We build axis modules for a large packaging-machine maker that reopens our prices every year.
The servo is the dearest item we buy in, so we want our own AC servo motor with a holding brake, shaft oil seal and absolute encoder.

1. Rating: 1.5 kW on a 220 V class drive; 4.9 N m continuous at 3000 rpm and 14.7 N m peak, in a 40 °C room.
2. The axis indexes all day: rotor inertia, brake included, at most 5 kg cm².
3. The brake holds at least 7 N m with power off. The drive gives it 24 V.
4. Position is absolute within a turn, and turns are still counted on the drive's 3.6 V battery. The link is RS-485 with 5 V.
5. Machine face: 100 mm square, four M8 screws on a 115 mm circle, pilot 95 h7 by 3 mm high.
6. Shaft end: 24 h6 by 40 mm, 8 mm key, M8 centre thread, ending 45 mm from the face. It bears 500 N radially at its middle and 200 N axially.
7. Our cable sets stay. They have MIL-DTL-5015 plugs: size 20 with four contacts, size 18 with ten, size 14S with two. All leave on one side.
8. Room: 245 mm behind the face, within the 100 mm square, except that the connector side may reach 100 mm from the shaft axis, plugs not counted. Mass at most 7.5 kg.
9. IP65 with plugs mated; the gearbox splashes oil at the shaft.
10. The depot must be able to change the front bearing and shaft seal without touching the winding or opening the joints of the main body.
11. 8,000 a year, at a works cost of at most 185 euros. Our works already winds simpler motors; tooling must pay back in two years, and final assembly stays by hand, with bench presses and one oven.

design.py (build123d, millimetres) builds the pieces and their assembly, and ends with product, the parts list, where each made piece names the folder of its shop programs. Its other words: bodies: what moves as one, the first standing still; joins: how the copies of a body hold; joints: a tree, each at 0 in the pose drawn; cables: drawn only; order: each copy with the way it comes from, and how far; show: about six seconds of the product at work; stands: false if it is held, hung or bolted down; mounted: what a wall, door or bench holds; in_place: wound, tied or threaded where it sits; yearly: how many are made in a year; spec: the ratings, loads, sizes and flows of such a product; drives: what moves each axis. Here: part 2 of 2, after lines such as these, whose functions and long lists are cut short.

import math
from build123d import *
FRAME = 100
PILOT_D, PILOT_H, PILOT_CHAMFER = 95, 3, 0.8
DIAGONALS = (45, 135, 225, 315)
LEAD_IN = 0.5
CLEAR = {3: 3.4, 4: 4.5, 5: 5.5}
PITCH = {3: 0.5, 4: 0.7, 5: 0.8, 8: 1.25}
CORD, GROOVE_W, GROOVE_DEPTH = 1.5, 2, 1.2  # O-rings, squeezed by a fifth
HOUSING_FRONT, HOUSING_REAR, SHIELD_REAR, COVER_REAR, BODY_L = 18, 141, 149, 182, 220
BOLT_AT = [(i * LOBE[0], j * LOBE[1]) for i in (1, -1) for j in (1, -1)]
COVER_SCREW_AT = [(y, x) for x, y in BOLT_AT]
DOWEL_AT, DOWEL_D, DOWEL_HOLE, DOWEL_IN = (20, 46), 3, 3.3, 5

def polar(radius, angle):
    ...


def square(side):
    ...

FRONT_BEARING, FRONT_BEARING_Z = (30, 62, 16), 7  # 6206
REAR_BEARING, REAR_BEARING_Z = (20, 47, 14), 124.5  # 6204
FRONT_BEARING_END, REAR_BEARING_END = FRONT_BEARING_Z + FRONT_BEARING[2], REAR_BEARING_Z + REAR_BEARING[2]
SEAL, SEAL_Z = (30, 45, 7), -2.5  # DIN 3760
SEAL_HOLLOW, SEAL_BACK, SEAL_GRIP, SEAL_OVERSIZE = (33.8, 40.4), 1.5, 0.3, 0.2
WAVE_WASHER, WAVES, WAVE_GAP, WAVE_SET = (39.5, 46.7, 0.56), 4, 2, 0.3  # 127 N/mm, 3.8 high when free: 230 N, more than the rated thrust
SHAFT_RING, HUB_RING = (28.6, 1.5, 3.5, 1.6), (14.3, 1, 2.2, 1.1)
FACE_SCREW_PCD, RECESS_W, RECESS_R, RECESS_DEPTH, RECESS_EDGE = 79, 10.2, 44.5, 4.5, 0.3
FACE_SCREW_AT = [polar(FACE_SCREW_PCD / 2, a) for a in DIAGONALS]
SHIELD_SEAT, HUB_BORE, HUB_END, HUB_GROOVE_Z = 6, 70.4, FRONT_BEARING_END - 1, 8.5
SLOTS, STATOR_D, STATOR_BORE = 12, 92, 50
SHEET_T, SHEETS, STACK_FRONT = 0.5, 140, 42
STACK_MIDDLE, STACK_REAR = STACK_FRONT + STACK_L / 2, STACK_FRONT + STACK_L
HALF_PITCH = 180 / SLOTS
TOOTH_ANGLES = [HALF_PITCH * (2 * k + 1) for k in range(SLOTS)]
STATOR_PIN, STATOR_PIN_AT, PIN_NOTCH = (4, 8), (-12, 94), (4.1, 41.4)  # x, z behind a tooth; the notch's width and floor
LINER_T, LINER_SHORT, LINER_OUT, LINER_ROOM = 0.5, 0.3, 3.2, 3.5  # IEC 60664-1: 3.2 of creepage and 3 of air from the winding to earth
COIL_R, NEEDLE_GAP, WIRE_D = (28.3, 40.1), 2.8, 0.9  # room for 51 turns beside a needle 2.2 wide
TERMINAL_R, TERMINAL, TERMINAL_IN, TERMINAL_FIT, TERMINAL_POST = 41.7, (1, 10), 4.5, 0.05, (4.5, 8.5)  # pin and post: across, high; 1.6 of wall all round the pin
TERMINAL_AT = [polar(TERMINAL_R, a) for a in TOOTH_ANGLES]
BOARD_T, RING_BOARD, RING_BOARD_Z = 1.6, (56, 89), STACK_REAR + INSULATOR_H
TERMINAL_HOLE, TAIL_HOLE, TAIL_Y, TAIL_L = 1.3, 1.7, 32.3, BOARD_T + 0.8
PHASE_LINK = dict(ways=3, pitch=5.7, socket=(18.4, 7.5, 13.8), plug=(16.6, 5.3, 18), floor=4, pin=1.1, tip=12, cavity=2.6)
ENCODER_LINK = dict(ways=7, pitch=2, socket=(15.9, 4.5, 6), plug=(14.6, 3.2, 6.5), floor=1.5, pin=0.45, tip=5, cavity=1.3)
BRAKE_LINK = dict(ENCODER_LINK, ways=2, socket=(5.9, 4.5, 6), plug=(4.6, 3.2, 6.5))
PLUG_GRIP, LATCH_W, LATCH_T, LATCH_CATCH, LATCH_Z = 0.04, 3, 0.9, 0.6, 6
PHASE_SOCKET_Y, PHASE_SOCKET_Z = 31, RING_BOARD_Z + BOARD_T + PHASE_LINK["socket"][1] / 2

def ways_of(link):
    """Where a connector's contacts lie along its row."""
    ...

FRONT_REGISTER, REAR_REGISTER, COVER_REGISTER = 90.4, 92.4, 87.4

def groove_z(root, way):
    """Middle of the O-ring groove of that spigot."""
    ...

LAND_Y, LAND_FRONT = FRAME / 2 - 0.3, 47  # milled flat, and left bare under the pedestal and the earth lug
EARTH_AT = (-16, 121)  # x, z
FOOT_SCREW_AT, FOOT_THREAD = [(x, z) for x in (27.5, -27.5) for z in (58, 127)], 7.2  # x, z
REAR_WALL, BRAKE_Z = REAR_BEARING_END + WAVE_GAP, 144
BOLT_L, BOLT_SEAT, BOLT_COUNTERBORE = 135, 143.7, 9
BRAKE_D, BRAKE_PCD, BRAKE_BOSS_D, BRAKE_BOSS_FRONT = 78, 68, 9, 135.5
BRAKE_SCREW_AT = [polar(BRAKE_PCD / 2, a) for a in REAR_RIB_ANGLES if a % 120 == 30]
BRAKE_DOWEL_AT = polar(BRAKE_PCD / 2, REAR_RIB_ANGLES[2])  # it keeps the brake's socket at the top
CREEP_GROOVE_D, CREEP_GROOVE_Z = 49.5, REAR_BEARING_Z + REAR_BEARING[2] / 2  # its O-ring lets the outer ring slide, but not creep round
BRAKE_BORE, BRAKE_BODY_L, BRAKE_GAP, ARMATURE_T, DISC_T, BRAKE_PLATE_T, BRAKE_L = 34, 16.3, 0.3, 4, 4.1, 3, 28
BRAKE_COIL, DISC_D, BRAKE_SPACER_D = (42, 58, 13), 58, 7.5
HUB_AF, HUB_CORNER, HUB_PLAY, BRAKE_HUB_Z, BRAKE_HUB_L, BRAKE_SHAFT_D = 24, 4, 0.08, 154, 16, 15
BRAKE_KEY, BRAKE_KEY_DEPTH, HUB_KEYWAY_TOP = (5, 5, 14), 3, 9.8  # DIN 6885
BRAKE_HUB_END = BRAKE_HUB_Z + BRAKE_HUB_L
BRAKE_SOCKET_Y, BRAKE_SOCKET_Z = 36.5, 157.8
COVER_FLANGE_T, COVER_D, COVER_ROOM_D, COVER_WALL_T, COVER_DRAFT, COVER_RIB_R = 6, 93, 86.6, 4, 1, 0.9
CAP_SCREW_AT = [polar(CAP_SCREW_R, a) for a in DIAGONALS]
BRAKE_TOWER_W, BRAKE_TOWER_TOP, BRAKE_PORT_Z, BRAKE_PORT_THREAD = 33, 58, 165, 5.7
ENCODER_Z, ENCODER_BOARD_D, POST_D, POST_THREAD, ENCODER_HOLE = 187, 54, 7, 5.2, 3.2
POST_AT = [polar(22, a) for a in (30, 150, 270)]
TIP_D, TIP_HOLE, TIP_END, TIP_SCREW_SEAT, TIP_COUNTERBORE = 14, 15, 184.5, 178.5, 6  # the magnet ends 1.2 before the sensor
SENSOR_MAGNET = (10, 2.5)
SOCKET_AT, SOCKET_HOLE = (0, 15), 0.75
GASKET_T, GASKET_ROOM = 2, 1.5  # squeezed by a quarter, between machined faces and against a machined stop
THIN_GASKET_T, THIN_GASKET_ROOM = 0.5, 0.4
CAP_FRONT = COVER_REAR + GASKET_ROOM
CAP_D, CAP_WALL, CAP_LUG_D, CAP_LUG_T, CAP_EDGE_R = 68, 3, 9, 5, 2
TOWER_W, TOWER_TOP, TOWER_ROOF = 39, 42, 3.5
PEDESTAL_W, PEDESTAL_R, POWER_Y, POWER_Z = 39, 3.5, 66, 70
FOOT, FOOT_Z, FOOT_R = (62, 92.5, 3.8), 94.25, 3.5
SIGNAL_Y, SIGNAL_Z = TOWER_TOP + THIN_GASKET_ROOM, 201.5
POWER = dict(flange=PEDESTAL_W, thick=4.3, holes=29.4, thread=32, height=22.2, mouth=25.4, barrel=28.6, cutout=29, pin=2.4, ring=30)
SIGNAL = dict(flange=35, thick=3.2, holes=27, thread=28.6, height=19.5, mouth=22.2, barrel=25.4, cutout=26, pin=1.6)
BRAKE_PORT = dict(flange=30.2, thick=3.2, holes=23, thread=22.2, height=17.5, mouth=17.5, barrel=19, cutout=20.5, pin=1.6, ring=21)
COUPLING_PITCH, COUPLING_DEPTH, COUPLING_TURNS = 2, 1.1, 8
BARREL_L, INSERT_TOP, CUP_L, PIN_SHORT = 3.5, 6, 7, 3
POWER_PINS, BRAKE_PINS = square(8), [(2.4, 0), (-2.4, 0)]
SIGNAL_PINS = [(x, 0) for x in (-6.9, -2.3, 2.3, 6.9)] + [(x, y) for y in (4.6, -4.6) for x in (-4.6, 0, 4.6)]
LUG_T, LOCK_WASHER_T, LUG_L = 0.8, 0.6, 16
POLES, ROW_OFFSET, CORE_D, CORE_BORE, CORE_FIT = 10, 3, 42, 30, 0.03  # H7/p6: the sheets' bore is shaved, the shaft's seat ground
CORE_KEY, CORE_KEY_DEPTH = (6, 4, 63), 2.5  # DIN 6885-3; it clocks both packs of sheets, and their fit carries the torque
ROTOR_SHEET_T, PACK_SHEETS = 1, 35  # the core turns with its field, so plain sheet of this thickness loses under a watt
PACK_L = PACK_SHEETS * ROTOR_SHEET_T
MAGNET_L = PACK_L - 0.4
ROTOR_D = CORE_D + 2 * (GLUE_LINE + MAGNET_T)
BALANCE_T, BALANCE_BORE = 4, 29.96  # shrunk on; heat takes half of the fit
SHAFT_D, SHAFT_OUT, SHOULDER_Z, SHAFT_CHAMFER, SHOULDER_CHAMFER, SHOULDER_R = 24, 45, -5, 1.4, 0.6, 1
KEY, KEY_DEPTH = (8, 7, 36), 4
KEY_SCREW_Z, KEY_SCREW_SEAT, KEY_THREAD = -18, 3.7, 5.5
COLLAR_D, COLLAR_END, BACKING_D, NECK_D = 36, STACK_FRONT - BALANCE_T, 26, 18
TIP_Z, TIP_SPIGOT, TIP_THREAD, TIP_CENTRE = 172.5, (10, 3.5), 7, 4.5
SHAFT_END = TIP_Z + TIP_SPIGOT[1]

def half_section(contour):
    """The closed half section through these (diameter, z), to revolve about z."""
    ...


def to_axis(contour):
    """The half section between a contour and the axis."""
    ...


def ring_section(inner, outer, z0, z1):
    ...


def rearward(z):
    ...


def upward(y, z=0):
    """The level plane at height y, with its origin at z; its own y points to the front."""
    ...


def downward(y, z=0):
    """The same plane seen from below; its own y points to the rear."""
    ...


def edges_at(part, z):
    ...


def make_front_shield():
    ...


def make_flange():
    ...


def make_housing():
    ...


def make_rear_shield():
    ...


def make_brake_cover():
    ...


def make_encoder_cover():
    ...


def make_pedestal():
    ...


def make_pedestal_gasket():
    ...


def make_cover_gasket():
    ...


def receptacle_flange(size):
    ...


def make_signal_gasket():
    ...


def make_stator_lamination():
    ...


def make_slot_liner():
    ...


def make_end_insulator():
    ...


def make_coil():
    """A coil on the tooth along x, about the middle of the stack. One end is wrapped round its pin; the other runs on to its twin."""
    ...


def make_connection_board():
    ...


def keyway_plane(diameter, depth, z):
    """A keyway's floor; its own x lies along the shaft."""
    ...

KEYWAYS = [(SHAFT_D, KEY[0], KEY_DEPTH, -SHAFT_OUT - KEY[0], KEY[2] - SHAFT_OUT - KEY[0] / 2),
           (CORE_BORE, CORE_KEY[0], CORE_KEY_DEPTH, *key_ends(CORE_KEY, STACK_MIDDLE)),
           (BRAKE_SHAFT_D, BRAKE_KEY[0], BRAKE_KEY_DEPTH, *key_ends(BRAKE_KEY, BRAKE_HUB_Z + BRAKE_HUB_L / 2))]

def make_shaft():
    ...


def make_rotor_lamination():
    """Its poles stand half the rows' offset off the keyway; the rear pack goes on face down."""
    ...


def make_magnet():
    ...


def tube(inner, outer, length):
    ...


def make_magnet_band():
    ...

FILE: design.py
def make_balance_ring():
    with BuildPart() as ring:
        revolve(ring_section(BALANCE_BORE, ROTOR_D, 0, BALANCE_T), Axis.Z)
        chamfer(ring.edges().filter_by(GeomType.CIRCLE), LEAD_IN)
    return ring.part


def make_brake_hub():
    with BuildPart() as hub:
        with BuildSketch():
            RectangleRounded(HUB_AF - HUB_PLAY, HUB_AF - HUB_PLAY, HUB_CORNER, rotation=DIAGONALS[0])
            Circle(BRAKE_SHAFT_D / 2, mode=Mode.SUBTRACT)
            Rectangle(HUB_KEYWAY_TOP, BRAKE_KEY[0], align=(Align.MIN, Align.CENTER), mode=Mode.SUBTRACT)
        extrude(amount=BRAKE_HUB_L)
    return hub.part


TIP_OUTSIDE = [(TIP_D - 2 * LEAD_IN, TIP_END), (TIP_D, TIP_END - LEAD_IN), (TIP_D, TIP_Z)]
TIP_MAGNET_SEAT = [(SENSOR_MAGNET[0] + 0.7, TIP_END), (SENSOR_MAGNET[0] + 0.1, TIP_END - 0.3), (SENSOR_MAGNET[0] + 0.1, TIP_END - SENSOR_MAGNET[1]),
                   (TIP_COUNTERBORE, TIP_END - SENSOR_MAGNET[1])]
TIP_SOCKET = [(TIP_SPIGOT[0] + 0.6, TIP_Z), (TIP_SPIGOT[0], TIP_Z + 0.3), (TIP_SPIGOT[0], SHAFT_END + 0.5), (CLEAR[3], SHAFT_END + 0.5)]


def make_encoder_tip():
    with BuildPart() as tip:
        revolve(half_section(TIP_OUTSIDE + TIP_SOCKET + [(CLEAR[3], TIP_SCREW_SEAT), (TIP_COUNTERBORE, TIP_SCREW_SEAT)] + TIP_MAGNET_SEAT[::-1]), Axis.Z)
    return tip.part


def make_encoder_board():
    with BuildPart() as board:
        with BuildSketch():
            Circle(ENCODER_BOARD_D / 2)
            with Locations(*POST_AT):
                Circle(ENCODER_HOLE / 2, mode=Mode.SUBTRACT)
            with Locations(SOCKET_AT), Locations(*[(x, 0) for x in ways_of(ENCODER_LINK)]):
                Circle(SOCKET_HOLE / 2, mode=Mode.SUBTRACT)
        extrude(amount=BOARD_T)
    return board.part


# Bought parts

def make_cap_screw(size, length):
    """ISO 4762."""
    head, key = {3: (5.5, 2.5), 4: (7, 3), 5: (8.5, 4)}[size]
    with BuildPart() as screw:
        revolve(to_axis([(size - PITCH[size], -length), (size, PITCH[size] / 2 - length), (size, 0), (head, 0), (head, 0.92 * size), (head - 0.16 * size, size)]), Axis.Z)
        with BuildSketch(rearward(size)):
            RegularPolygon(key / 2, 6, major_radius=False, rotation=30)
        extrude(amount=-0.55 * size, mode=Mode.SUBTRACT)
    return screw.part


def make_pan_screw(size, length):
    """ISO 7045."""
    head, high = {3: (5.6, 2.4), 4: (8, 3.1)}[size]
    with BuildPart() as screw:
        revolve(to_axis([(size - PITCH[size], -length), (size, PITCH[size] / 2 - length), (size, 0), (head, 0), (head, high)]), Axis.Z)
        fillet(edges_at(screw, high), 0.6 * high)
        with BuildSketch(rearward(high)):
            for angle in (0, 90):
                Rectangle(0.9 * size, 0.2 * size, rotation=angle)
        extrude(amount=-0.6 * high, mode=Mode.SUBTRACT)
    return screw.part


def make_button_screw(length):
    """ISO 7380, M3."""
    with BuildPart() as screw:
        with BuildSketch(Plane.XZ):
            with BuildLine():
                Polyline((1.2, 1.65), (0, 1.65), (0, -length), (1.25, -length), (1.5, 0.25 - length), (1.5, 0), (2.85, 0), (2.85, 0.25))
                RadiusArc((2.85, 0.25), (1.2, 1.65), -3)
            make_face()
        revolve(axis=Axis.Z)
        with BuildSketch(rearward(1.65)):
            RegularPolygon(1, 6, major_radius=False)
        extrude(amount=-1, mode=Mode.SUBTRACT)
    return screw.part


def make_dowel(diameter, length):
    with BuildPart() as dowel:
        Cylinder(diameter / 2, length, align=(Align.CENTER, Align.CENTER, Align.MIN))
        chamfer(dowel.edges().filter_by(GeomType.CIRCLE), diameter / 10)
    return dowel.part


def make_terminal_pin():
    with BuildPart() as pin:
        Cylinder(TERMINAL[0] / 2, TERMINAL[1], align=(Align.CENTER, Align.CENTER, Align.MIN))
        chamfer(pin.edges().filter_by(GeomType.CIRCLE), 0.3)
    return pin.part


def make_output_key():
    width, high, length = KEY
    with BuildPart() as key:
        with BuildSketch(keyway_plane(SHAFT_D, KEY_DEPTH, -SHAFT_OUT)):
            Rectangle(length - width / 2, width, align=(Align.MIN, Align.CENTER))
            with Locations((length - width / 2, 0)):
                Circle(width / 2)
        extrude(amount=high)
        with Locations(keyway_plane(SHAFT_D, KEY_DEPTH - high, KEY_SCREW_Z)):
            CounterBoreHole(CLEAR[3] / 2, 3, high - KEY_SCREW_SEAT)
    return key.part


def round_ended_key(key, keyway):
    diameter, _, depth, z0, z1 = keyway
    with BuildPart() as part:
        with BuildSketch(keyway_plane(diameter, depth, (z0 + z1) / 2)):
            SlotOverall(key[2], key[0])
        extrude(amount=key[1])
    return part.part


def make_core_key():
    return round_ended_key(CORE_KEY, KEYWAYS[1])


def make_brake_key():
    return round_ended_key(BRAKE_KEY, KEYWAYS[2])


def make_bearing_rings(bore, outside, width):
    """Inner ring with its balls, and outer ring with its seals."""
    pitch, ball = (bore + outside) / 2, 0.3 * (outside - bore)
    land = 0.6 * ball
    with BuildPart() as inner:
        revolve(ring_section(bore, pitch - land, 0, width), Axis.Z)
        chamfer(inner.edges().filter_by(GeomType.CIRCLE).group_by(SortBy.RADIUS)[0], LEAD_IN)
        with Locations((0, 0, width / 2)), PolarLocations(pitch / 2, 9):
            Sphere(ball / 2, rotation=(0, 0, 90))
    with BuildPart() as outer:
        revolve(ring_section(pitch + land, outside, 0, width), Axis.Z)
        chamfer(outer.edges().filter_by(GeomType.CIRCLE).group_by(SortBy.RADIUS)[-1], LEAD_IN)
        for z in (0.5, width - 1.5):
            revolve(ring_section(pitch - land + 0.1, pitch + land, z, z + 1), Axis.Z)
        with Locations((0, 0, width / 2)):
            Torus(pitch / 2, ball / 2 + 0.1, mode=Mode.SUBTRACT)
    return inner.part, outer.part


def make_lip_seal():
    bore, outside, width = SEAL
    with BuildPart() as seal:
        revolve(half_section([(outside - 1.6, 0), (outside + SEAL_OVERSIZE, 0.6), (outside + SEAL_OVERSIZE, width), (bore + 0.6, width), (bore + 2, width - SEAL_BACK - 1),
                              (bore - SEAL_GRIP, 1.8), (bore + 0.8, 0.6), (SEAL_HOLLOW[0], 0.6), (SEAL_HOLLOW[0], 3), (SEAL_HOLLOW[0] + 1.5, width - SEAL_BACK),
                              (SEAL_HOLLOW[1], width - SEAL_BACK), (SEAL_HOLLOW[1], 0.3), (SEAL_HOLLOW[1] + 0.6, 0)]), Axis.Z)
    return seal.part


def make_o_ring(bore):
    with BuildPart() as ring:
        Torus((bore + CORD) / 2, CORD / 2)
    return ring.part


def make_retaining_ring(ring):
    """DIN 471."""
    groove, thick, wide, _ = ring
    middle = (groove + wide) / 2
    with BuildPart() as clip:
        with BuildSketch():
            Circle(middle + wide / 2)
            Circle(middle - wide / 2, mode=Mode.SUBTRACT)
            Rectangle(wide, groove, align=(Align.CENTER, Align.MIN), mode=Mode.SUBTRACT)
            with Locations(*[polar(middle + wide / 8, 90 + i * math.degrees(1.1 * wide / middle)) for i in (1, -1)]):
                Circle(wide / 5, mode=Mode.SUBTRACT)
        extrude(amount=thick)
    return clip.part


def make_wave_washer():
    """One turn with a gap; it is drawn a few tenths into the wall that it presses on."""
    inner, outer, thick = WAVE_WASHER
    rise = (WAVE_GAP + WAVE_SET - thick) / 2
    with BuildPart() as washer:
        rims = [Edge.make_spline([Vector(*polar(d / 2, a), rise * (1 + math.sin(math.radians(WAVES * a)))) for a in range(5, 356, 5)], parameters=list(range(71))) for d in (inner, outer)]
        extrude(Face.make_surface_from_curves(*rims), thick, dir=(0, 0, 1))
    return washer.part


def make_brake():
    """Magnet body, armature, spacers and end plate; its springs are left out and its disc is drawn free"""
    armature = BRAKE_BODY_L + BRAKE_GAP
    with BuildPart() as brake:
        for z0, z1 in ((0, BRAKE_BODY_L), (armature, armature + ARMATURE_T), (BRAKE_L - BRAKE_PLATE_T, BRAKE_L)):
            revolve(ring_section(BRAKE_BORE, BRAKE_D, z0, z1), Axis.Z)
        chamfer(brake.edges().filter_by(GeomType.CIRCLE).group_by(SortBy.RADIUS)[-1], LEAD_IN)
        with BuildSketch():
            with Locations(*BRAKE_SCREW_AT):
                Circle(BRAKE_SPACER_D / 2)
        extrude(amount=BRAKE_L)
        revolve(ring_section(*BRAKE_COIL[:2], BRAKE_BODY_L - BRAKE_COIL[2], BRAKE_BODY_L), Axis.Z, mode=Mode.SUBTRACT)
        with Locations(*BRAKE_SCREW_AT):
            Hole(CLEAR[4] / 2)
        with Locations(BRAKE_DOWEL_AT):
            Hole(DOWEL_HOLE / 2, DOWEL_IN + 1)
        # the coil ends in a socket, which sits in a notch of the magnet body
        with BuildSketch(upward(BRAKE_SOCKET_Y, BRAKE_SOCKET_Z - BRAKE_Z)):
            Rectangle(*BRAKE_LINK["socket"][:2])
        extrude(amount=BRAKE_LINK["socket"][2], mode=Mode.SUBTRACT)
    return brake.part


def make_brake_coil():
    return tube(BRAKE_COIL[0], BRAKE_COIL[1], BRAKE_COIL[2] - 0.5)


def make_brake_disc():
    with BuildPart() as disc:
        with BuildSketch():
            Circle(DISC_D / 2)
            RectangleRounded(HUB_AF, HUB_AF, HUB_CORNER, rotation=DIAGONALS[0], mode=Mode.SUBTRACT)
        extrude(amount=DISC_T - BRAKE_GAP)
    return disc.part


def make_sensor_magnet():
    with BuildPart() as magnet:
        Cylinder(SENSOR_MAGNET[0] / 2, SENSOR_MAGNET[1], align=(Align.CENTER, Align.CENTER, Align.MIN))
    return magnet.part


def receptacle(size, pins):
    """Shell and insert, standing on z = 0, with the polarising key."""
    neck, top = size["thread"] - 2 * COUPLING_DEPTH, size["height"]
    with BuildPart() as shell:
        extrude(receptacle_flange(size), size["thick"])
        revolve(to_axis([(size["barrel"], -BARREL_L), (size["barrel"], 0), (neck, 0), (neck, size["thick"] + 1.2), (size["thread"], size["thick"] + 2.3),
                         (size["thread"], top - 2), (neck, top - 0.9), (neck, top)]), Axis.Z)
        with Locations((0, 0, top)):
            Hole(size["mouth"] / 2, top - INSERT_TOP)
        with Locations((0, size["mouth"] / 2, INSERT_TOP)):
            Box(2, 2.4, top - INSERT_TOP - 1.5, align=(Align.CENTER, Align.CENTER, Align.MIN))
        with Locations(*pins):
            Hole(size["pin"] / 2 + 0.4)
    return shell.part


def make_power_receptacle():
    crest, start = POWER["thread"] / 2, POWER["thick"] + 1.2
    with BuildPart() as turn:
        with BuildSketch(Plane.XZ):
            Polygon((crest + 0.1, -0.9), (crest + 0.1, 0.9), (crest - COUPLING_DEPTH + 0.1, 0.2), (crest - COUPLING_DEPTH + 0.1, -0.2), align=None)
        sweep(path=Edge.make_helix(COUPLING_PITCH, COUPLING_PITCH, crest), is_frenet=True)
    with BuildPart() as shell:
        add(receptacle(POWER, POWER_PINS))
        for k in range(COUPLING_TURNS):
            with Locations(Pos(0, 0, start + k * COUPLING_PITCH) * Rot(0, 0, 100)):
                add(turn.part, mode=Mode.SUBTRACT)
    return shell.part


def make_signal_receptacle():
    return receptacle(SIGNAL, SIGNAL_PINS)


def make_brake_receptacle():
    return receptacle(BRAKE_PORT, BRAKE_PINS)


def make_contact(size):
    """A pin with its solder cup."""
    pin, top = size["pin"], size["height"] - PIN_SHORT
    with BuildPart() as contact:
        revolve(to_axis([(pin + 0.8, -CUP_L), (pin + 0.8, INSERT_TOP), (pin, INSERT_TOP), (pin, top - 0.6), (pin / 2, top)]), Axis.Z)
    return contact.part


def make_earth_lug():
    with BuildPart() as lug:
        with BuildSketch():
            Circle(4)
            Rectangle(3.6, LUG_L, align=(Align.CENTER, Align.MIN))
            Circle(4.3 / 2, mode=Mode.SUBTRACT)
        extrude(amount=LUG_T)
        with BuildSketch(Plane.XZ.offset(-LUG_L)):
            with Locations((0, 2)):
                Circle(2)
        extrude(amount=LUG_L / 2)
    return lug.part


def make_lock_washer():
    with BuildPart() as washer:
        revolve(ring_section(4.3, 8, 0, LOCK_WASHER_T), Axis.Z)
        with PolarLocations(4, 8):
            Box(2, 1, 4 * LOCK_WASHER_T, mode=Mode.SUBTRACT)
    return washer.part


def plug_outline(link, grip=0):
    wide, thick, _ = link["plug"]
    with BuildSketch() as outline:
        Rectangle(wide + grip, thick + grip)
        with Locations((0, thick / 2)):
            Rectangle(wide / 2, 0.6)  # the key
    return outline.sketch


def make_straight_pin(link, tail):
    with BuildPart() as pin:
        with BuildSketch(rearward(-tail)):
            Rectangle(link["pin"], link["pin"])
        extrude(amount=tail + link["tip"])
    return pin.part


def make_phase_pin():
    """Bent at a right angle, with its tail through the board."""
    across, knee = PHASE_LINK["pin"], TAIL_Y - PHASE_SOCKET_Y
    with BuildPart() as pin:
        add(make_straight_pin(PHASE_LINK, across / 2 - knee))
        with Locations((0, 0, knee)):
            Box(across, PHASE_LINK["socket"][1] / 2 + TAIL_L, across, align=(Align.CENTER, Align.MIN, Align.CENTER))
    return pin.part


def make_socket(link, pin):
    with BuildPart() as socket:
        Box(*link["socket"], align=(Align.CENTER, Align.CENTER, Align.MIN))
        extrude(rearward(link["floor"]) * plug_outline(link), link["socket"][2], mode=Mode.SUBTRACT)
        with Locations(*[(x, 0) for x in ways_of(link)]):
            add(pin, mode=Mode.SUBTRACT)
    return socket.part


def make_plug(link):
    """Each lead runs down its cavity to the pin; the crimp contacts are left out"""
    with BuildPart() as plug:
        extrude(rearward(link["floor"]) * plug_outline(link, PLUG_GRIP), link["plug"][2])
        with Locations(*[(x, 0) for x in ways_of(link)]):
            Hole(link["cavity"] / 2)
    return plug.part


def make_phase_header():
    """With a ramp on each side for the plug's latches."""
    side = PHASE_LINK["socket"][0] / 2
    with BuildPart() as header:
        add(make_socket(PHASE_LINK, make_phase_pin()))
        with BuildSketch(Plane.XZ):
            Polygon((side, LATCH_Z), (side + LATCH_CATCH, LATCH_Z), (side + LATCH_CATCH, LATCH_Z + 0.5), (side, LATCH_Z + 2), align=None)
            mirror(about=Plane.YZ)
        extrude(amount=LATCH_W / 2, both=True)
    return header.part


def make_phase_plug():
    """Its two latches rock open when their upper ends are squeezed."""
    hook, under, root = PHASE_LINK["socket"][0] / 2 + 0.1, LATCH_Z - 0.1, PHASE_LINK["socket"][2] + 1
    arm, top, body = hook + LATCH_CATCH, PHASE_LINK["floor"] + PHASE_LINK["plug"][2], PHASE_LINK["plug"][0] / 2
    with BuildPart() as plug:
        add(make_plug(PHASE_LINK))
        with BuildSketch(Plane.XZ):
            Polygon((hook, under), (hook, under - 0.5), (arm, under - 2), (arm + LATCH_T, under - 2), (arm + LATCH_T, top), (arm, top),
                    (arm, root + LATCH_T), (body, root + LATCH_T), (body, root), (arm, root), (arm, under), align=None)
            mirror(about=Plane.YZ)
        extrude(amount=LATCH_W / 2, both=True)
    return plug.part


# Places
MOTOR = Plane((0, 0, FRAME / 2), x_dir=(-1, 0, 0), z_dir=(0, 1, 0)).location
ROTOR = MOTOR * Rot(0, 0, 180)
FACE_DOWN = Rot(180, 0, 0)
POWER_AT, SIGNAL_AT, BRAKE_PORT_AT = upward(POWER_Y, POWER_Z).location, upward(SIGNAL_Y, SIGNAL_Z).location, upward(BRAKE_TOWER_TOP, BRAKE_PORT_Z).location
EARTH = upward(LAND_Y, EARTH_AT[1]).location * Pos(EARTH_AT[0], 0) * Rot(0, 0, -90)
ENCODER_TOP = ENCODER_Z + BOARD_T
PHASE_LINK_AT, BRAKE_LINK_AT, ENCODER_LINK_AT = upward(PHASE_SOCKET_Y, PHASE_SOCKET_Z).location, upward(BRAKE_SOCKET_Y, BRAKE_SOCKET_Z).location, Pos(*SOCKET_AT, ENCODER_TOP)
BRAKE_END = BRAKE_Z + BRAKE_L
# The bore of each O-ring
RING_BORE = {"Shield": HUB_BORE - 2 * GROOVE_DEPTH, "Flange": FRONT_REGISTER - 2 * GROOVE_DEPTH, "Rear": REAR_REGISTER - 2 * GROOVE_DEPTH, "Cover": COVER_REGISTER - 2 * GROOVE_DEPTH,
             "Bearing": CREEP_GROOVE_D - 2 * CORD, "Power": POWER["ring"], "Brake": BRAKE_PORT["ring"]}


def at(z, xy=(0, 0), frame=MOTOR):
    return frame * Pos(*xy, z)


def gasket_seat(plane, thick, room):
    """A gasket is drawn equally far into both faces that squeeze it."""
    return MOTOR * plane.offset((room - thick) / 2).location


if __name__ == "__main__":
    stator_sheet, rotor_sheet, liner, insulator, coil = make_stator_lamination(), make_rotor_lamination(), make_slot_liner(), make_end_insulator(), make_coil()
    magnet, balance_ring, terminal_pin, lock_washer = make_magnet(), make_balance_ring(), make_terminal_pin(), make_lock_washer()
    front_inner, front_outer = make_bearing_rings(*FRONT_BEARING)
    rear_inner, rear_outer = make_bearing_rings(*REAR_BEARING)
    m4x12, tie_bolt, m4x35, m3x10, m3x12 = make_cap_screw(4, 12), make_cap_screw(5, BOLT_L), make_cap_screw(4, 35), make_cap_screw(3, 10), make_cap_screw(3, 12)
    m3x8, button_m3x10, button_m3x8, pan_m3x6 = make_cap_screw(3, 8), make_button_screw(10), make_button_screw(8), make_pan_screw(3, 6)
    power_contact, signal_contact, brake_contact = make_contact(POWER), make_contact(SIGNAL), make_contact(BRAKE_PORT)
    phase_pin, brake_pin, encoder_pin = make_phase_pin(), make_straight_pin(BRAKE_LINK, 0), make_straight_pin(ENCODER_LINK, TAIL_L)
    assembly = Compound(children=[
        MOTOR * make_housing(),  # Housing-1
        MOTOR * make_flange(),  # Flange-1
        MOTOR * make_front_shield(),  # Front shield-1
        MOTOR * make_rear_shield(),  # Rear shield-1
        MOTOR * make_brake_cover(),  # Brake cover-1
        MOTOR * make_encoder_cover(),  # Encoder cover-1
        MOTOR * make_pedestal(),  # Pedestal-1
        *[at(STACK_FRONT + k * SHEET_T) * stator_sheet for k in range(SHEETS)],  # Stator lamination
        *[at(STACK_FRONT - LINER_OUT) * Rot(0, 0, a - HALF_PITCH) * liner for a in TOOTH_ANGLES],  # Slot liner
        at(STACK_FRONT) * FACE_DOWN * insulator,  # End insulator-1
        at(STACK_REAR) * insulator,  # End insulator-2
        *[at(STACK_MIDDLE) * Rot(0, 0, a) * coil for a in TOOTH_ANGLES],  # Coil
        *[at(STACK_REAR + TERMINAL_POST[1] - TERMINAL_IN, xy) * terminal_pin for xy in TERMINAL_AT],  # Terminal pin
        at(RING_BOARD_Z) * make_connection_board(),  # Connection board-1
        MOTOR * PHASE_LINK_AT * make_phase_header(),  # Phase header-1
        *[at(0, (x, 0), MOTOR * PHASE_LINK_AT) * phase_pin for x in ways_of(PHASE_LINK)],  # Phase pin
        MOTOR * PHASE_LINK_AT * make_phase_plug(),  # Phase plug-1
        at(0, (STATOR_PIN_AT[0], 0), MOTOR * downward(LAND_Y, STATOR_PIN_AT[1]).location) * make_dowel(*STATOR_PIN),  # Stator pin-1
        ROTOR * make_shaft(),  # Shaft-1
        ROTOR * make_output_key(),  # Output key-1
        ROTOR * keyway_plane(SHAFT_D, KEY_DEPTH - KEY_SCREW_SEAT, KEY_SCREW_Z).location * m3x8,  # Key screw-1
        *[at(z, frame=ROTOR) * balance_ring for z in (COLLAR_END, STACK_REAR)],  # Balance ring
        ROTOR * make_core_key(),  # Core key-1

        *[at(STACK_FRONT + (k + k // PACK_SHEETS) * ROTOR_SHEET_T, frame=ROTOR) * Rot(180 * (k // PACK_SHEETS), 0, 0) * rotor_sheet for k in range(2 * PACK_SHEETS)],  # Rotor lamination
        *[at(STACK_FRONT + (row + 0.5) * PACK_L - MAGNET_L / 2, frame=ROTOR) * Rot(0, 0, 360 * k / POLES + (0.5 - row) * ROW_OFFSET) * magnet for row in (0, 1) for k in range(POLES)],  # Magnet
        at(STACK_FRONT - BALANCE_T / 2, frame=ROTOR) * make_magnet_band(),  # Magnet band-1
        at(FRONT_BEARING_Z) * front_inner,  # Front bearing inner ring-1
        at(FRONT_BEARING_Z) * front_outer,  # Front bearing outer ring-1
        at(REAR_BEARING_Z) * rear_inner,  # Rear bearing inner ring-1
        at(REAR_BEARING_Z) * rear_outer,  # Rear bearing outer ring-1
        at(FRONT_BEARING_Z - SHAFT_RING[1]) * make_retaining_ring(SHAFT_RING),  # Shaft circlip-1
        at(CREEP_GROOVE_Z) * make_o_ring(RING_BORE["Bearing"]),  # Bearing O-ring-1
        at(REAR_BEARING_END) * make_wave_washer(),  # Wave washer-1
        at(SEAL_Z) * make_lip_seal(),  # Lip seal-1
        at(HUB_GROOVE_Z + GROOVE_W / 2) * make_o_ring(RING_BORE["Shield"]),  # Shield O-ring-1
        at(groove_z(HOUSING_FRONT, 1)) * make_o_ring(RING_BORE["Flange"]),  # Flange O-ring-1
        at(groove_z(HOUSING_REAR, -1)) * make_o_ring(RING_BORE["Rear"]),  # Rear O-ring-1
        at(groove_z(SHIELD_REAR, 1)) * make_o_ring(RING_BORE["Cover"]),  # Cover O-ring-1
        at(HOUSING_FRONT - DOWEL_IN, DOWEL_AT) * make_dowel(DOWEL_D, 2 * DOWEL_IN),  # Front dowel-1
        at(HOUSING_REAR - DOWEL_IN, DOWEL_AT) * make_dowel(DOWEL_D, SHIELD_REAR - HOUSING_REAR + 2 * DOWEL_IN),  # Rear dowel-1
        *[at(RECESS_DEPTH - PILOT_H, xy) * FACE_DOWN * m4x12 for xy in FACE_SCREW_AT],  # Face screw
        *[at(BOLT_SEAT, xy) * tie_bolt for xy in BOLT_AT],  # Body bolt
        ROTOR * make_brake_key(),  # Brake key-1
        at(BRAKE_HUB_Z, frame=ROTOR) * make_brake_hub(),  # Brake hub-1
        at(BRAKE_HUB_END) * make_retaining_ring(HUB_RING),  # Hub circlip-1
        at(BRAKE_Z - DOWEL_IN, BRAKE_DOWEL_AT) * make_dowel(DOWEL_D, 2 * DOWEL_IN),  # Brake dowel-1
        at(BRAKE_Z) * make_brake(),  # Brake-1
        at(BRAKE_Z + BRAKE_BODY_L - BRAKE_COIL[2]) * make_brake_coil(),  # Brake coil-1
        at(BRAKE_END - BRAKE_PLATE_T - DISC_T) * make_brake_disc(),  # Brake disc-1
        MOTOR * BRAKE_LINK_AT * make_socket(BRAKE_LINK, brake_pin),  # Brake socket-1
        *[at(0, (x, 0), MOTOR * BRAKE_LINK_AT) * brake_pin for x in ways_of(BRAKE_LINK)],  # Brake pin
        MOTOR * BRAKE_LINK_AT * make_plug(BRAKE_LINK),  # Brake plug-1
        *[at(BRAKE_END, xy) * m4x35 for xy in BRAKE_SCREW_AT],  # Brake screw
        *[at(SHIELD_REAR + COVER_FLANGE_T, xy) * m4x12 for xy in COVER_SCREW_AT],  # Brake cover screw
        at(-GROOVE_DEPTH / 2, frame=MOTOR * BRAKE_PORT_AT) * make_o_ring(RING_BORE["Brake"]),  # Brake O-ring-1
        MOTOR * BRAKE_PORT_AT * make_brake_receptacle(),  # Brake receptacle-1
        *[at(0, xy, MOTOR * BRAKE_PORT_AT) * brake_contact for xy in BRAKE_PINS],  # Brake contact
        *[at(BRAKE_PORT["thick"], xy, MOTOR * BRAKE_PORT_AT) * button_m3x8 for xy in square(BRAKE_PORT["holes"])],  # Brake receptacle screw
        ROTOR * make_encoder_tip(),  # Encoder tip-1
        at(TIP_SCREW_SEAT) * m3x8,  # Tip screw-1
        at(TIP_END - SENSOR_MAGNET[1]) * make_sensor_magnet(),  # Sensor magnet-1
        at(ENCODER_Z) * make_encoder_board(),  # Encoder board-1
        *[at(ENCODER_TOP, xy) * pan_m3x6 for xy in POST_AT],  # Board screw
        MOTOR * ENCODER_LINK_AT * make_socket(ENCODER_LINK, encoder_pin),  # Encoder socket-1
        *[at(0, (x, 0), MOTOR * ENCODER_LINK_AT) * encoder_pin for x in ways_of(ENCODER_LINK)],  # Encoder pin
        MOTOR * ENCODER_LINK_AT * make_plug(ENCODER_LINK),  # Encoder plug-1
        gasket_seat(rearward(COVER_REAR), GASKET_T, GASKET_ROOM) * make_cover_gasket(),  # Cover gasket-1
        *[at(CAP_FRONT + CAP_LUG_T, xy) * m3x12 for xy in CAP_SCREW_AT],  # Encoder cover screw
        gasket_seat(upward(TOWER_TOP, SIGNAL_Z), THIN_GASKET_T, THIN_GASKET_ROOM) * make_signal_gasket(),  # Signal gasket-1
        MOTOR * SIGNAL_AT * make_signal_receptacle(),  # Signal receptacle-1
        *[at(0, xy, MOTOR * SIGNAL_AT) * signal_contact for xy in SIGNAL_PINS],  # Signal contact
        *[at(SIGNAL["thick"], xy, MOTOR * SIGNAL_AT) * button_m3x8 for xy in square(SIGNAL["holes"])],  # Signal screw
        gasket_seat(upward(LAND_Y), GASKET_T, GASKET_ROOM) * make_pedestal_gasket(),  # Pedestal gasket-1
        *[at(0, (x, -z), MOTOR * upward(LAND_Y + FOOT[2]).location) * m3x10 for x, z in FOOT_SCREW_AT],  # Pedestal screw
        at(-GROOVE_DEPTH / 2, frame=MOTOR * POWER_AT) * make_o_ring(RING_BORE["Power"]),  # Power O-ring-1
        MOTOR * POWER_AT * make_power_receptacle(),  # Power receptacle-1
        *[at(0, xy, MOTOR * POWER_AT) * power_contact for xy in POWER_PINS],  # Power contact
        *[at(POWER["thick"], xy, MOTOR * POWER_AT) * button_m3x10 for xy in square(POWER["holes"])],  # Receptacle screw
        at(LOCK_WASHER_T, frame=MOTOR * EARTH) * make_earth_lug(),  # Earth lug-1
        *[at(high, frame=MOTOR * EARTH) * lock_washer for high in (0, LOCK_WASHER_T + LUG_T)],  # Earth lock washer
        at(LUG_T + 2 * LOCK_WASHER_T, frame=MOTOR * EARTH) * make_pan_screw(4, 8),  # Earth screw-1
    ])


def copies(piece, count):
    return [f"{piece}-{k + 1}" for k in range(count)]


def placed(point, frame=MOTOR):
    return [round(v, 2) for v in (frame * Pos(*point)).position]


def put(names, way, travel):
    return {"put": [names] if isinstance(names, str) else names, "from": way, "travel": travel}


def lead(diameter, finish, points, first, last):
    """A wire through these points of the motor, with its direction at both ends."""
    through = [["frame", placed(p)] for p in points]
    through[0].append(placed(first, Location((0, 0, 0), MOTOR.orientation)))
    through[-1].append(placed(last, Location((0, 0, 0), MOTOR.orientation)))
    return {"d": diameter, "finish": finish, "through": through}


def bend(start, first, second, radius, angle=90):
    """Points on an arc that leaves start along first and turns by angle toward second."""
    a, b, steps = Vector(first).normalized(), Vector(second).normalized(), math.ceil(angle / 30)
    return [Vector(start) + a * radius * math.sin(t) + b * radius * (1 - math.cos(t)) for t in (math.radians(angle) * k / steps for k in range(steps + 1))]


def curve(start, first, end, last):
    """Points on a smooth way that leaves start along first and comes to end along last, without start."""
    way = Edge.make_spline([start, end], [Vector(first).normalized(), Vector(last).normalized()])
    return [way @ (k / 5) for k in range(1, 6)]


def cup(place, pin):
    return (place * Pos(*pin, -CUP_L)).position


def plug_way(place, link, way):
    """Where a lead leaves its plug."""
    return (place * Pos(ways_of(link)[way], 0, link["floor"] + link["plug"][2])).position


def pin_tip(place, link, way):
    return (place * Pos(ways_of(link)[way], 0, link["tip"])).position


UP, DOWN, AHEAD, BACK, ACROSS = (0, 1, 0), (0, -1, 0), (0, 0, -1), (0, 0, 1), (-1, 0, 0)
LEAD_D, LEAD_BEND, SIGNAL_LEAD_D, BRAKE_BEND = 2.2, 7, 1.1, 3.4
FAN_OUT, SPARE_TURN_Z, SPARE_TURN_R = (1, 0, 2), 100, (8.5, 11, 13.5, 16)  # the earth lead lies outermost, and is the longest
SIGNAL_BEND, LOOP_Y, BRAKE_SWING = 4.5, -10, 20


def spare_turn(pin, radius):
    """From a solder cup into the duct, and once round it, rising: slack enough to lay the pedestal beside the motor while plug and lug are fitted."""
    points = bend(cup(POWER_AT, pin), DOWN, FAN_OUT, LEAD_BEND)
    low, high = points[-1].Y, plug_way(PHASE_LINK_AT, PHASE_LINK, 0).Y + LEAD_BEND
    points += curve(points[-1], FAN_OUT, Vector(radius, low, SPARE_TURN_Z), BACK)
    turn = bend(points[-1], BACK, ACROSS, radius, 360)
    return points + [p + Vector(UP) * (high - low) * k / (len(turn) - 1) for k, p in enumerate(turn) if k]


def phase_lead(way, pin, finish):
    points, drop = spare_turn(pin, SPARE_TURN_R[way]), bend(plug_way(PHASE_LINK_AT, PHASE_LINK, way), UP, AHEAD, LEAD_BEND)[::-1]
    return lead(LEAD_D, finish, points + curve(points[-1], BACK, drop[0], BACK) + drop[1:] + [pin_tip(PHASE_LINK_AT, PHASE_LINK, way)], DOWN, DOWN)


def earth_lead(pin):
    points, barrel = spare_turn(pin, SPARE_TURN_R[-1]), (EARTH * Pos(0, LUG_L, LOCK_WASHER_T + 2)).position
    return lead(LEAD_D, "green rubber", points + curve(points[-1], BACK, barrel - Vector(ACROSS) * 3, ACROSS) + [barrel], DOWN, ACROSS)


def brake_lead(way, pin, finish):
    """With a loop in the tower, so that the receptacle lifts clear while the plug is pushed in."""
    side, (c, s) = math.copysign(1, pin[0]), polar(1, BRAKE_SWING)
    points = bend(cup(BRAKE_PORT_AT, pin), DOWN, (-side * s, 0, c), BRAKE_BEND)
    points += bend(points[-1], (-side * s, 0, c), (side * c, 0, s), BRAKE_BEND, 180 + BRAKE_SWING)[1:]
    rise = bend(plug_way(BRAKE_LINK_AT, BRAKE_LINK, way), UP, (side, 0, 0), BRAKE_BEND)
    rise += bend(rise[-1], (side, 0, 0), BACK, BRAKE_BEND)[1:]
    return lead(SIGNAL_LEAD_D, finish, points + rise[::-1] + [pin_tip(BRAKE_LINK_AT, BRAKE_LINK, way)], DOWN, DOWN)


def signal_lead(way, pin, finish):
    """With a loop, so that the cover comes off far enough to pull the plug."""
    end, plug = cup(SIGNAL_AT, pin), plug_way(ENCODER_LINK_AT, ENCODER_LINK, way)
    points = [pin_tip(ENCODER_LINK_AT, ENCODER_LINK, way), *bend(plug, BACK, DOWN, SIGNAL_BEND)]
    points += bend((plug.X, LOOP_Y, points[-1].Z), DOWN, BACK, SIGNAL_BEND, 180)
    rise = Vector(plug.X, plug.Y, points[-1].Z)
    points += [Vector(rise.X + (end.X - rise.X) * ease, rise.Y + (end.Y - rise.Y) * t, rise.Z + (end.Z - rise.Z) * ease)
               for t, ease in ((k / 5, (1 - math.cos(math.pi * k / 5)) / 2) for k in range(6))]
    return lead(SIGNAL_LEAD_D, finish, points, BACK, UP)


def crossover(angle):
    """The wire from a coil to its twin, over the slot at that angle."""
    middle, along = Vector(*polar(COIL_R[1], angle), STACK_FRONT - LINER_OUT), (*polar(1, angle + 90), 0)
    return lead(WIRE_D, "copper", [middle + Vector(along) * way * NEEDLE_GAP / 2 for way in (-1, 1)], along, along)


FRONT, REAR, TOP, KEY_SIDE = [0, -1, 0], [0, 1, 0], [0, 0, 1], [1, 0, 0]
STATOR_SHEETS, ROTOR_SHEETS = copies("Stator lamination", SHEETS), copies("Rotor lamination", 2 * PACK_SHEETS)
PACKS = {"front pack": ROTOR_SHEETS[:PACK_SHEETS], "rear pack": ROTOR_SHEETS[PACK_SHEETS:]}
LINERS, COILS, TERMINALS, MAGNETS = copies("Slot liner", SLOTS), copies("Coil", SLOTS), copies("Terminal pin", SLOTS), copies("Magnet", 2 * POLES)
POWER_UNIT, SIGNAL_UNIT, BRAKE_PORT_UNIT = [[f"{name} receptacle-1", *copies(f"{name} contact", len(pins))] for name, pins in (("Power", POWER_PINS), ("Signal", SIGNAL_PINS), ("Brake", BRAKE_PINS))]
PHASE_HEADER, ENCODER_HEADER = ["Phase header-1", *copies("Phase pin", PHASE_LINK["ways"])], ["Encoder socket-1", *copies("Encoder pin", ENCODER_LINK["ways"])]
BLACK, STEEL, RUBBER = "#262626 paint", "steel", "black rubber"
BRAKE = "spring-applied holding brake 8 N m, 24 V 14 W, with keyed 2-way socket"
POWER_NAME = "box receptacle MS3102A 20-4P, 4 contacts 500 V 23 A, shell in conductive black zinc-nickel"
SIGNAL_NAME, BRAKE_PORT_NAME = "box receptacle MS3102A 18-1P, 10 contacts", "box receptacle MS3102A 14S-9P, 2 contacts"
PHASE_HEADER_NAME = "wire-to-board connector, keyed right-angle header, 3 ways at 5.7, 600 V 23 A, 125 C"
ENCODER_HEADER_NAME = "wire-to-board connector, keyed header, 7 ways at 2.0, 125 C"
FRONT_BEARING_NAME, REAR_BEARING_NAME = "ball bearing 6206-2RS, 30 x 62 x 16", "ball bearing 6204-2RS, 20 x 47 x 14"


def made(folder, material, finish):
    return {"folder": folder, "material": material, "finish": finish}


def bought(name, finish, material, grams, **more):
    return {"bought": name, "finish": finish, "material": material, "grams": grams, **more}


def stacked(sheets):
    return [{"put": sheets[:1]}, *[put(sheet, REAR, 5) for sheet in sheets[1:]]]


product = {
    "name": "AC servo motor 1.5 kW with brake",
    "yearly": 8000,
    "pieces": {
        "Housing": made("housing", "aluminium 6063-T6", BLACK),
        "Flange": made("flange", "aluminium A380", "aluminium"),
        "Front shield": made("front_shield", "aluminium A380", BLACK),
        "Rear shield": made("rear_shield", "aluminium A380", BLACK),
        "Brake cover": made("brake_cover", "aluminium A380", BLACK),
        "Encoder cover": made("encoder_cover", "aluminium A380", BLACK),
        "Pedestal": made("pedestal", "aluminium A380", BLACK),
        "Stator lamination": made("stator_lamination", "electrical steel M400-50A", STEEL),
        "Rotor lamination": made("rotor_lamination", "steel DC01", STEEL),
        "Slot liner": made("slot_liner", "PET", "white plastic"),
        "End insulator": made("end_insulator", "PPS-GF40", "#d9cc9a plastic"),
        "Connection board": made("connection_board", "FR4", "green plastic"),
        "Shaft": made("shaft", "steel C45", STEEL),
        "Balance ring": made("balance_ring", "aluminium 6061-T6", "aluminium"),
        "Brake hub": made("brake_hub", "sintered steel", STEEL),
        "Encoder tip": made("encoder_tip", "aluminium 6061-T6", "aluminium"),
        "Encoder board": made("encoder_board", "FR4", "green plastic"),
        "Pedestal gasket": made("pedestal_gasket", "rubber NBR", RUBBER),
        "Cover gasket": made("cover_gasket", "rubber NBR", RUBBER),
        "Signal gasket": made("signal_gasket", "rubber NBR", RUBBER),
        "Coil": bought("enamelled copper wire 0.9 mm, class H, 44 turns", "copper", "copper", 45),
        "Terminal pin": bought("knurled terminal pin 1 x 10, tinned", "tin", "brass", 0.07),
        "Phase header": bought(PHASE_HEADER_NAME, "black plastic", "PA6-GF30 V0", 1.6),
        "Phase pin": bought(PHASE_HEADER_NAME, "tin", "brass", 0.18),
        "Phase plug": bought("wire-to-board connector, keyed latching plug with crimp contacts, 3 ways at 5.7, 600 V 23 A, 125 C", "black plastic", "PA6-GF30 V0", 3),
        "Magnet": bought("NdFeB arc magnet N42SH, 12.4 x 3 x 34.6", "nickel", "NdFeB", 7.8),
        "Magnet band": bought("glass-fibre banding tape with epoxy, 0.25 mm", "#cfc48a plastic", "glass fibre", 5),
        "Output key": bought("parallel key 8 x 7 x 36, one round end, for a holding screw", STEEL, "steel C45", 14.5),
        "Key screw": {"bought": "ISO4762 M3x8", "finish": "zinc steel"},
        "Core key": bought("parallel key DIN 6885-3 A 6 x 4 x 63", STEEL, "steel C45", 11.6),
        "Brake key": bought("parallel key DIN 6885 A 5 x 5 x 14", STEEL, "steel C45", 2.5),
        "Front bearing inner ring": bought(FRONT_BEARING_NAME, STEEL, "bearing steel 100Cr6", 85),
        "Front bearing outer ring": bought(FRONT_BEARING_NAME, STEEL, "bearing steel 100Cr6", 115),
        "Rear bearing inner ring": bought(REAR_BEARING_NAME, STEEL, "bearing steel 100Cr6", 45),
        "Rear bearing outer ring": bought(REAR_BEARING_NAME, STEEL, "bearing steel 100Cr6", 61),
        "Shaft circlip": bought("circlip DIN 471 30 x 1.5", "blackened steel", "spring steel", 3.3, flexible=True),
        "Hub circlip": bought("circlip DIN 471 15 x 1", "blackened steel", "spring steel", 0.7, flexible=True),
        "Wave washer": bought("wave washer for a 47 mm bearing, 39.5 x 46.7 x 0.56, 3.8 free, 230 N at 2", "blackened steel", "spring steel", 2.1, flexible=True),
        "Lip seal": bought("radial shaft seal DIN 3760 A 30 x 45 x 7", RUBBER, "rubber NBR", 10),
        **{f"{name} O-ring": {"bought": f"ORING {bore:g}x{CORD}", "finish": RUBBER, "material": "rubber NBR"} for name, bore in RING_BORE.items()},
        "Front dowel": {"bought": "ISO2338 3x10"},
        "Rear dowel": {"bought": "ISO2338 3x18"},
        "Stator pin": {"bought": "ISO2338 4x8"},
        "Brake dowel": {"bought": "ISO2338 3x10"},
        "Face screw": {"bought": "ISO4762 M4x12", "finish": "zinc steel"},
        "Body bolt": bought(f"socket-head tie bolt M5 x {BOLT_L}, class 10.9", "blackened steel", "steel", 23,
                            threads=[{"male": True, "d": 5, "pitch": PITCH[5], "from": [0, 0, 22 - BOLT_L], "to": [0, 0, -BOLT_L]}]),
        "Brake screw": {"bought": "ISO4762 M4x35"},
        "Brake cover screw": {"bought": "ISO4762 M4x12"},
        "Tip screw": {"bought": "ISO4762 M3x8", "finish": "stainless steel"},
        "Board screw": {"bought": "ISO7045 M3x6"},
        "Encoder cover screw": {"bought": "ISO4762 M3x12"},
        "Pedestal screw": {"bought": "ISO4762 M3x10"},
        "Receptacle screw": {"bought": "ISO7380 M3x10", "finish": "blackened steel"},
        "Signal screw": {"bought": "ISO7380 M3x8", "finish": "blackened steel"},
        "Brake receptacle screw": {"bought": "ISO7380 M3x8", "finish": "blackened steel"},
        "Earth screw": {"bought": "ISO7045 M4x8"},
        "Earth lock washer": bought("serrated lock washer DIN 6798 A 4.3", "zinc steel", "spring steel", 0.13),
        "Earth lug": bought("ring terminal M4 for 1.5 mm2", "tin", "copper", 0.9),
        "Brake": bought(BRAKE, "zinc steel", "steel", 590),
        "Brake coil": bought(BRAKE, "copper", "copper", 95),
        "Brake disc": bought(BRAKE, "#6b5a45 plastic", "friction lining", 25),
        "Brake socket": bought(BRAKE, "white plastic", "PA6-GF30", 0.2),
        "Brake pin": bought(BRAKE, "tin", "brass", 0.01),
        "Brake plug": bought("wire-to-board connector, keyed plug with crimp contacts, 2 ways at 2.0, 125 C", "white plastic", "PA6-GF30", 0.2),
        "Sensor magnet": bought("diametric NdFeB magnet 10 x 2.5", "nickel", "NdFeB", 1.5),
        "Encoder socket": bought(ENCODER_HEADER_NAME, "white plastic", "PA6-GF30", 0.3),
        "Encoder pin": bought(ENCODER_HEADER_NAME, "tin", "brass", 0.013),
        "Encoder plug": bought("wire-to-board connector, keyed plug with crimp contacts, 7 ways at 2.0, 125 C", "white plastic", "PA6-GF30", 0.4),
        "Power receptacle": bought(POWER_NAME, "blackened steel", "aluminium", 32),
        "Power contact": bought(POWER_NAME, "gold", "brass", 1.2),
        "Signal receptacle": bought(SIGNAL_NAME, BLACK, "aluminium", 24),
        "Signal contact": bought(SIGNAL_NAME, "gold", "brass", 0.6),
        "Brake receptacle": bought(BRAKE_PORT_NAME, BLACK, "aluminium", 15),
        "Brake contact": bought(BRAKE_PORT_NAME, "gold", "brass", 0.6),
    },
    "bodies": {
        "frame": ["Housing-1"],
        "rotor": ["Shaft-1", "Output key-1", "Key screw-1", "Core key-1", *copies("Balance ring", 2), *ROTOR_SHEETS, *MAGNETS, "Magnet band-1", "Front bearing inner ring-1", "Rear bearing inner ring-1",
                  "Shaft circlip-1", "Brake key-1", "Brake hub-1", "Hub circlip-1", "Brake disc-1", "Encoder tip-1", "Tip screw-1", "Sensor magnet-1"],
    },
    "joins": [
        *[[a, b, "glue"] for stack in (STATOR_SHEETS, *PACKS.values()) for a, b in zip(stack, stack[1:])],  # dots of epoxy between the coated sheets, cured under pressure
        *[[sheet, "Housing-1", "press"] for sheet in STATOR_SHEETS],
        *[[part, "Shaft-1", "press"] for part in (*ROTOR_SHEETS, *copies("Balance ring", 2), "Front bearing inner ring-1", "Rear bearing inner ring-1", "Brake hub-1")],
        # a magnet is bonded along its whole pack
        *[[name, ROTOR_SHEETS[k // POLES * PACK_SHEETS + PACK_SHEETS // 2], "glue"] for k, name in enumerate(MAGNETS)],
        ["Magnet band-1", "Balance ring-1", "glue"],  # its resin also bonds to the other ring and to every magnet
        *[[name, "End insulator-2", "linked"] for name in COILS],  # wound over both insulators and the tooth between them
        *[[pin, "End insulator-2", "press"] for pin in TERMINALS],
        *[[pin, other, "solder"] for pin, coil in zip(TERMINALS, COILS) for other in (coil, "Connection board-1")],
        *[[name, "Connection board-1", "solder"] for name in PHASE_HEADER],
        ["Phase plug-1", "Phase header-1", "snap"],
        ["Lip seal-1", "Front shield-1", "press"],
        ["Front dowel-1", "Flange-1", "press"],
        ["Rear dowel-1", "Rear shield-1", "press"],
        ["Stator pin-1", "Housing-1", "press"],
        ["Brake dowel-1", "Rear shield-1", "press"],
        ["Cover gasket-1", "Encoder cover-1", "glue"],  # self-adhesive
        # thread locker is on every screw but the earth screw; it is listed for the two that turn
        ["Tip screw-1", "Shaft-1", "glue"],
        ["Key screw-1", "Shaft-1", "glue"],
        ["Sensor magnet-1", "Encoder tip-1", "glue"],
        *[[name, "Encoder board-1", "solder"] for name in ENCODER_HEADER],
        # both small plugs have a friction lock, and are pulled by hand once their cover is off
        ["Encoder plug-1", "Encoder socket-1", "press"],
        ["Brake plug-1", "Brake socket-1", "press"],
    ],
    "joints": [{"name": "shaft", "type": "hinge", "on": "frame", "moves": "rotor", "at": placed((0, 0, 0)), "axis": FRONT}],
    "drives": [{"joint": "shaft", "by": ["Coil-1", "Magnet-1"], "rated": 4.9, "peak": 14.7, "speed": 18000, "brake": True}],
    # Rails, all from the drive, which is a product of its own:
    #   U, V, W: 220 V class inverter, 9.4 A rated, 28 A peak; power receptacle, 1.5 mm2 leads, phase plug and header, connection board, terminal pins, coils
    #   PE: power receptacle, 1.5 mm2 lead, earth lug on a toothed washer on the housing's bare land; pedestal and shell seat on bare metal
    #   brake: the drive's 24 V output, 0.6 A; brake receptacle, two 24 AWG leads, plug, brake coil; a stop cuts torque and this rail
    #   encoder: 5 V 0.1 A, battery 3.6 V, RS-485 pair and screen; signal receptacle, seven 24 AWG leads, plug, encoder board
    # The drive has the fuses, limits the winding's heat from its current, and stops when the encoder reports 115 C.
    # Each receptacle gets its leads, plug and lug on the bench, with a sleeve shrunk over every solder cup; the sleeves are left out
    "cables": [
        *[phase_lead(way, POWER_PINS[pin], f"{colour} rubber") for way, (pin, colour) in enumerate(((3, "black"), (2, "white"), (1, "red")))],
        earth_lead(POWER_PINS[0]),
        *[crossover(angle + HALF_PITCH) for angle in TOOTH_ANGLES[::2]],
        brake_lead(1, BRAKE_PINS[0], "yellow rubber"),
        brake_lead(0, BRAKE_PINS[1], "blue rubber"),
        *[signal_lead(way, SIGNAL_PINS[pin], f"{colour} rubber") for way, (pin, colour) in
          enumerate(((0, "red"), (7, "black"), (1, "blue"), (8, "purple"), (2, "orange"), (9, "brown"), (3, "grey")))],
    ],
    "order": [
        {"put": ["Housing-1"]},
        {"group": "rear insulator", "steps": [{"put": ["End insulator-2"]}, put(TERMINALS, REAR, 15)]},
        {"group": "connection board", "steps": [{"put": ["Connection board-1"]}, put(PHASE_HEADER, REAR, 10)]},
        {"group": "stator", "steps": [
            *stacked(STATOR_SHEETS),
            put(LINERS, REAR, 80),
            put("End insulator-1", FRONT, 15),
            put("@rear insulator", REAR, 15),
            {"put": COILS, "in_place": "wound"},
            put("@connection board", REAR, 10)]},
        put("@stator", REAR, 120),
        put("Stator pin-1", TOP, 15),
        {"group": "flange", "steps": [{"put": ["Flange-1"]}, put("Front dowel-1", REAR, 15), put("Flange O-ring-1", REAR, 10)]},
        put("@flange", FRONT, 15),
        {"group": "rear shield", "steps": [{"put": ["Rear shield-1"]}, put("Rear dowel-1", REAR, 25), put("Brake dowel-1", REAR, 20), put("Rear O-ring-1", FRONT, 20),
                                           put("Cover O-ring-1", REAR, 10), put("Wave washer-1", FRONT, 20), put("Bearing O-ring-1", FRONT, 15)]},
        put("@rear shield", REAR, 25),
        put(copies("Body bolt", 4), REAR, 150),
        *[{"group": name, "steps": stacked(sheets)} for name, sheets in PACKS.items()],
        {"group": "front shield", "steps": [{"put": ["Front shield-1"]}, put("Shield O-ring-1", REAR, 20)]},
        {"group": "rotor", "steps": [
            {"put": ["Shaft-1"]},
            put("Balance ring-1", REAR, 145),
            put("Core key-1", KEY_SIDE, 20),
            *[put(f"@{name}", REAR, 140) for name in PACKS],
            put("Balance ring-2", REAR, 70),
            *[put(name, placed((*polar(1, 360 * k / POLES + (0.5 - k // POLES) * ROW_OFFSET), 0), Location((0, 0, 0), ROTOR.orientation)), 10) for k, name in enumerate(MAGNETS)],
            {"put": ["Magnet band-1"], "in_place": "wound"},
            put(["Front bearing inner ring-1", "Front bearing outer ring-1"], FRONT, 75),
            put("Shaft circlip-1", FRONT, 60),
            put(["Rear bearing inner ring-1", "Rear bearing outer ring-1"], REAR, 60),
            # the hub is pressed on while the shaft's output end stands on the anvil, so that no bearing takes the force
            put("Brake key-1", KEY_SIDE, 60),
            put("Brake hub-1", REAR, 25),
            put("Hub circlip-1", REAR, 15),
            put("@front shield", FRONT, 80)]},
        put("@rotor", FRONT, 185),
        put(copies("Face screw", 4), FRONT, 60),
        put(["Brake-1", "Brake coil-1", "Brake disc-1", "Brake socket-1", *copies("Brake pin", BRAKE_LINK["ways"])], REAR, 40),
        put(copies("Brake screw", 3), REAR, 45),
        put("Encoder tip-1", REAR, 15),
        put("Tip screw-1", REAR, 25),
        put("Sensor magnet-1", REAR, 10),
        put("Brake cover-1", REAR, 45),
        put(copies("Brake cover screw", 4), REAR, 50),
        put("Brake O-ring-1", TOP, 10),
        put("Brake plug-1", TOP, 25),
        put(BRAKE_PORT_UNIT, TOP, 15),
        put(copies("Brake receptacle screw", 4), TOP, 30),
        {"group": "encoder", "steps": [{"put": ["Encoder board-1"]}, put(ENCODER_HEADER, REAR, 10)]},
        put("@encoder", REAR, 10),
        put(copies("Board screw", 3), REAR, 20),
        put("Encoder plug-1", REAR, 15),
        {"group": "encoder cover", "steps": [{"put": ["Encoder cover-1"]}, put("Cover gasket-1", FRONT, 10)]},
        put("@encoder cover", REAR, 25),
        put(copies("Encoder cover screw", 4), REAR, 50),
        put("Signal gasket-1", TOP, 15),
        put(SIGNAL_UNIT, TOP, 25),
        put(copies("Signal screw", 4), TOP, 35),
        # the wired receptacle goes on the pedestal first; lug and plug are fitted while that lies beside the motor
        {"group": "pedestal", "steps": [{"put": ["Pedestal-1"]}, put("Power O-ring-1", TOP, 10), put(POWER_UNIT, TOP, 15), put(copies("Receptacle screw", 4), TOP, 35)]},
        put("Pedestal gasket-1", TOP, 15),
        put("Earth lock washer-1", TOP, 15),
        put("Earth lug-1", TOP, 15),
        put("Earth lock washer-2", TOP, 15),
        put("Earth screw-1", TOP, 25),
        put("Phase plug-1", TOP, 25),
        put("@pedestal", TOP, 20),
        put(copies("Pedestal screw", 4), TOP, 30),
        put("Lip seal-1", FRONT, 55),
        put("Output key-1", KEY_SIDE, 50),
        put("Key screw-1", KEY_SIDE, 50),
    ],
    "show": [{"move": {"shaft": 90}, "seconds": 0.8}, {"move": {"shaft": 180}, "seconds": 0.8}, {"move": {"shaft": -180}, "seconds": 1.4},
             {"move": {"shaft": 1080}, "seconds": 3, "steady": True}],
    "mounted": ["Flange-1"],
    "stands": False,
    "spec": {
        "size": [FRAME, SHAFT_OUT + BODY_L, FRAME / 2 + POWER_Y + POWER["height"]],
        "grams": 6200,
        "volts": 220, "watts": 1500, "ip": 65,
        "mates": [["Flange-1", "PCD 115"], ["Shaft-1", "M8"]],
        "loads": [{"on": "Shaft-1", "newtons": 500, "way": [0, 0, -1], "at": placed((0, 0, (SHOULDER_Z - SHAFT_OUT) / 2))},
                  {"on": "Shaft-1", "newtons": 200, "way": REAR, "at": placed((0, 0, -SHAFT_OUT))},
                  {"joint": "shaft", "newton_metres": 14.7}],
    },
}
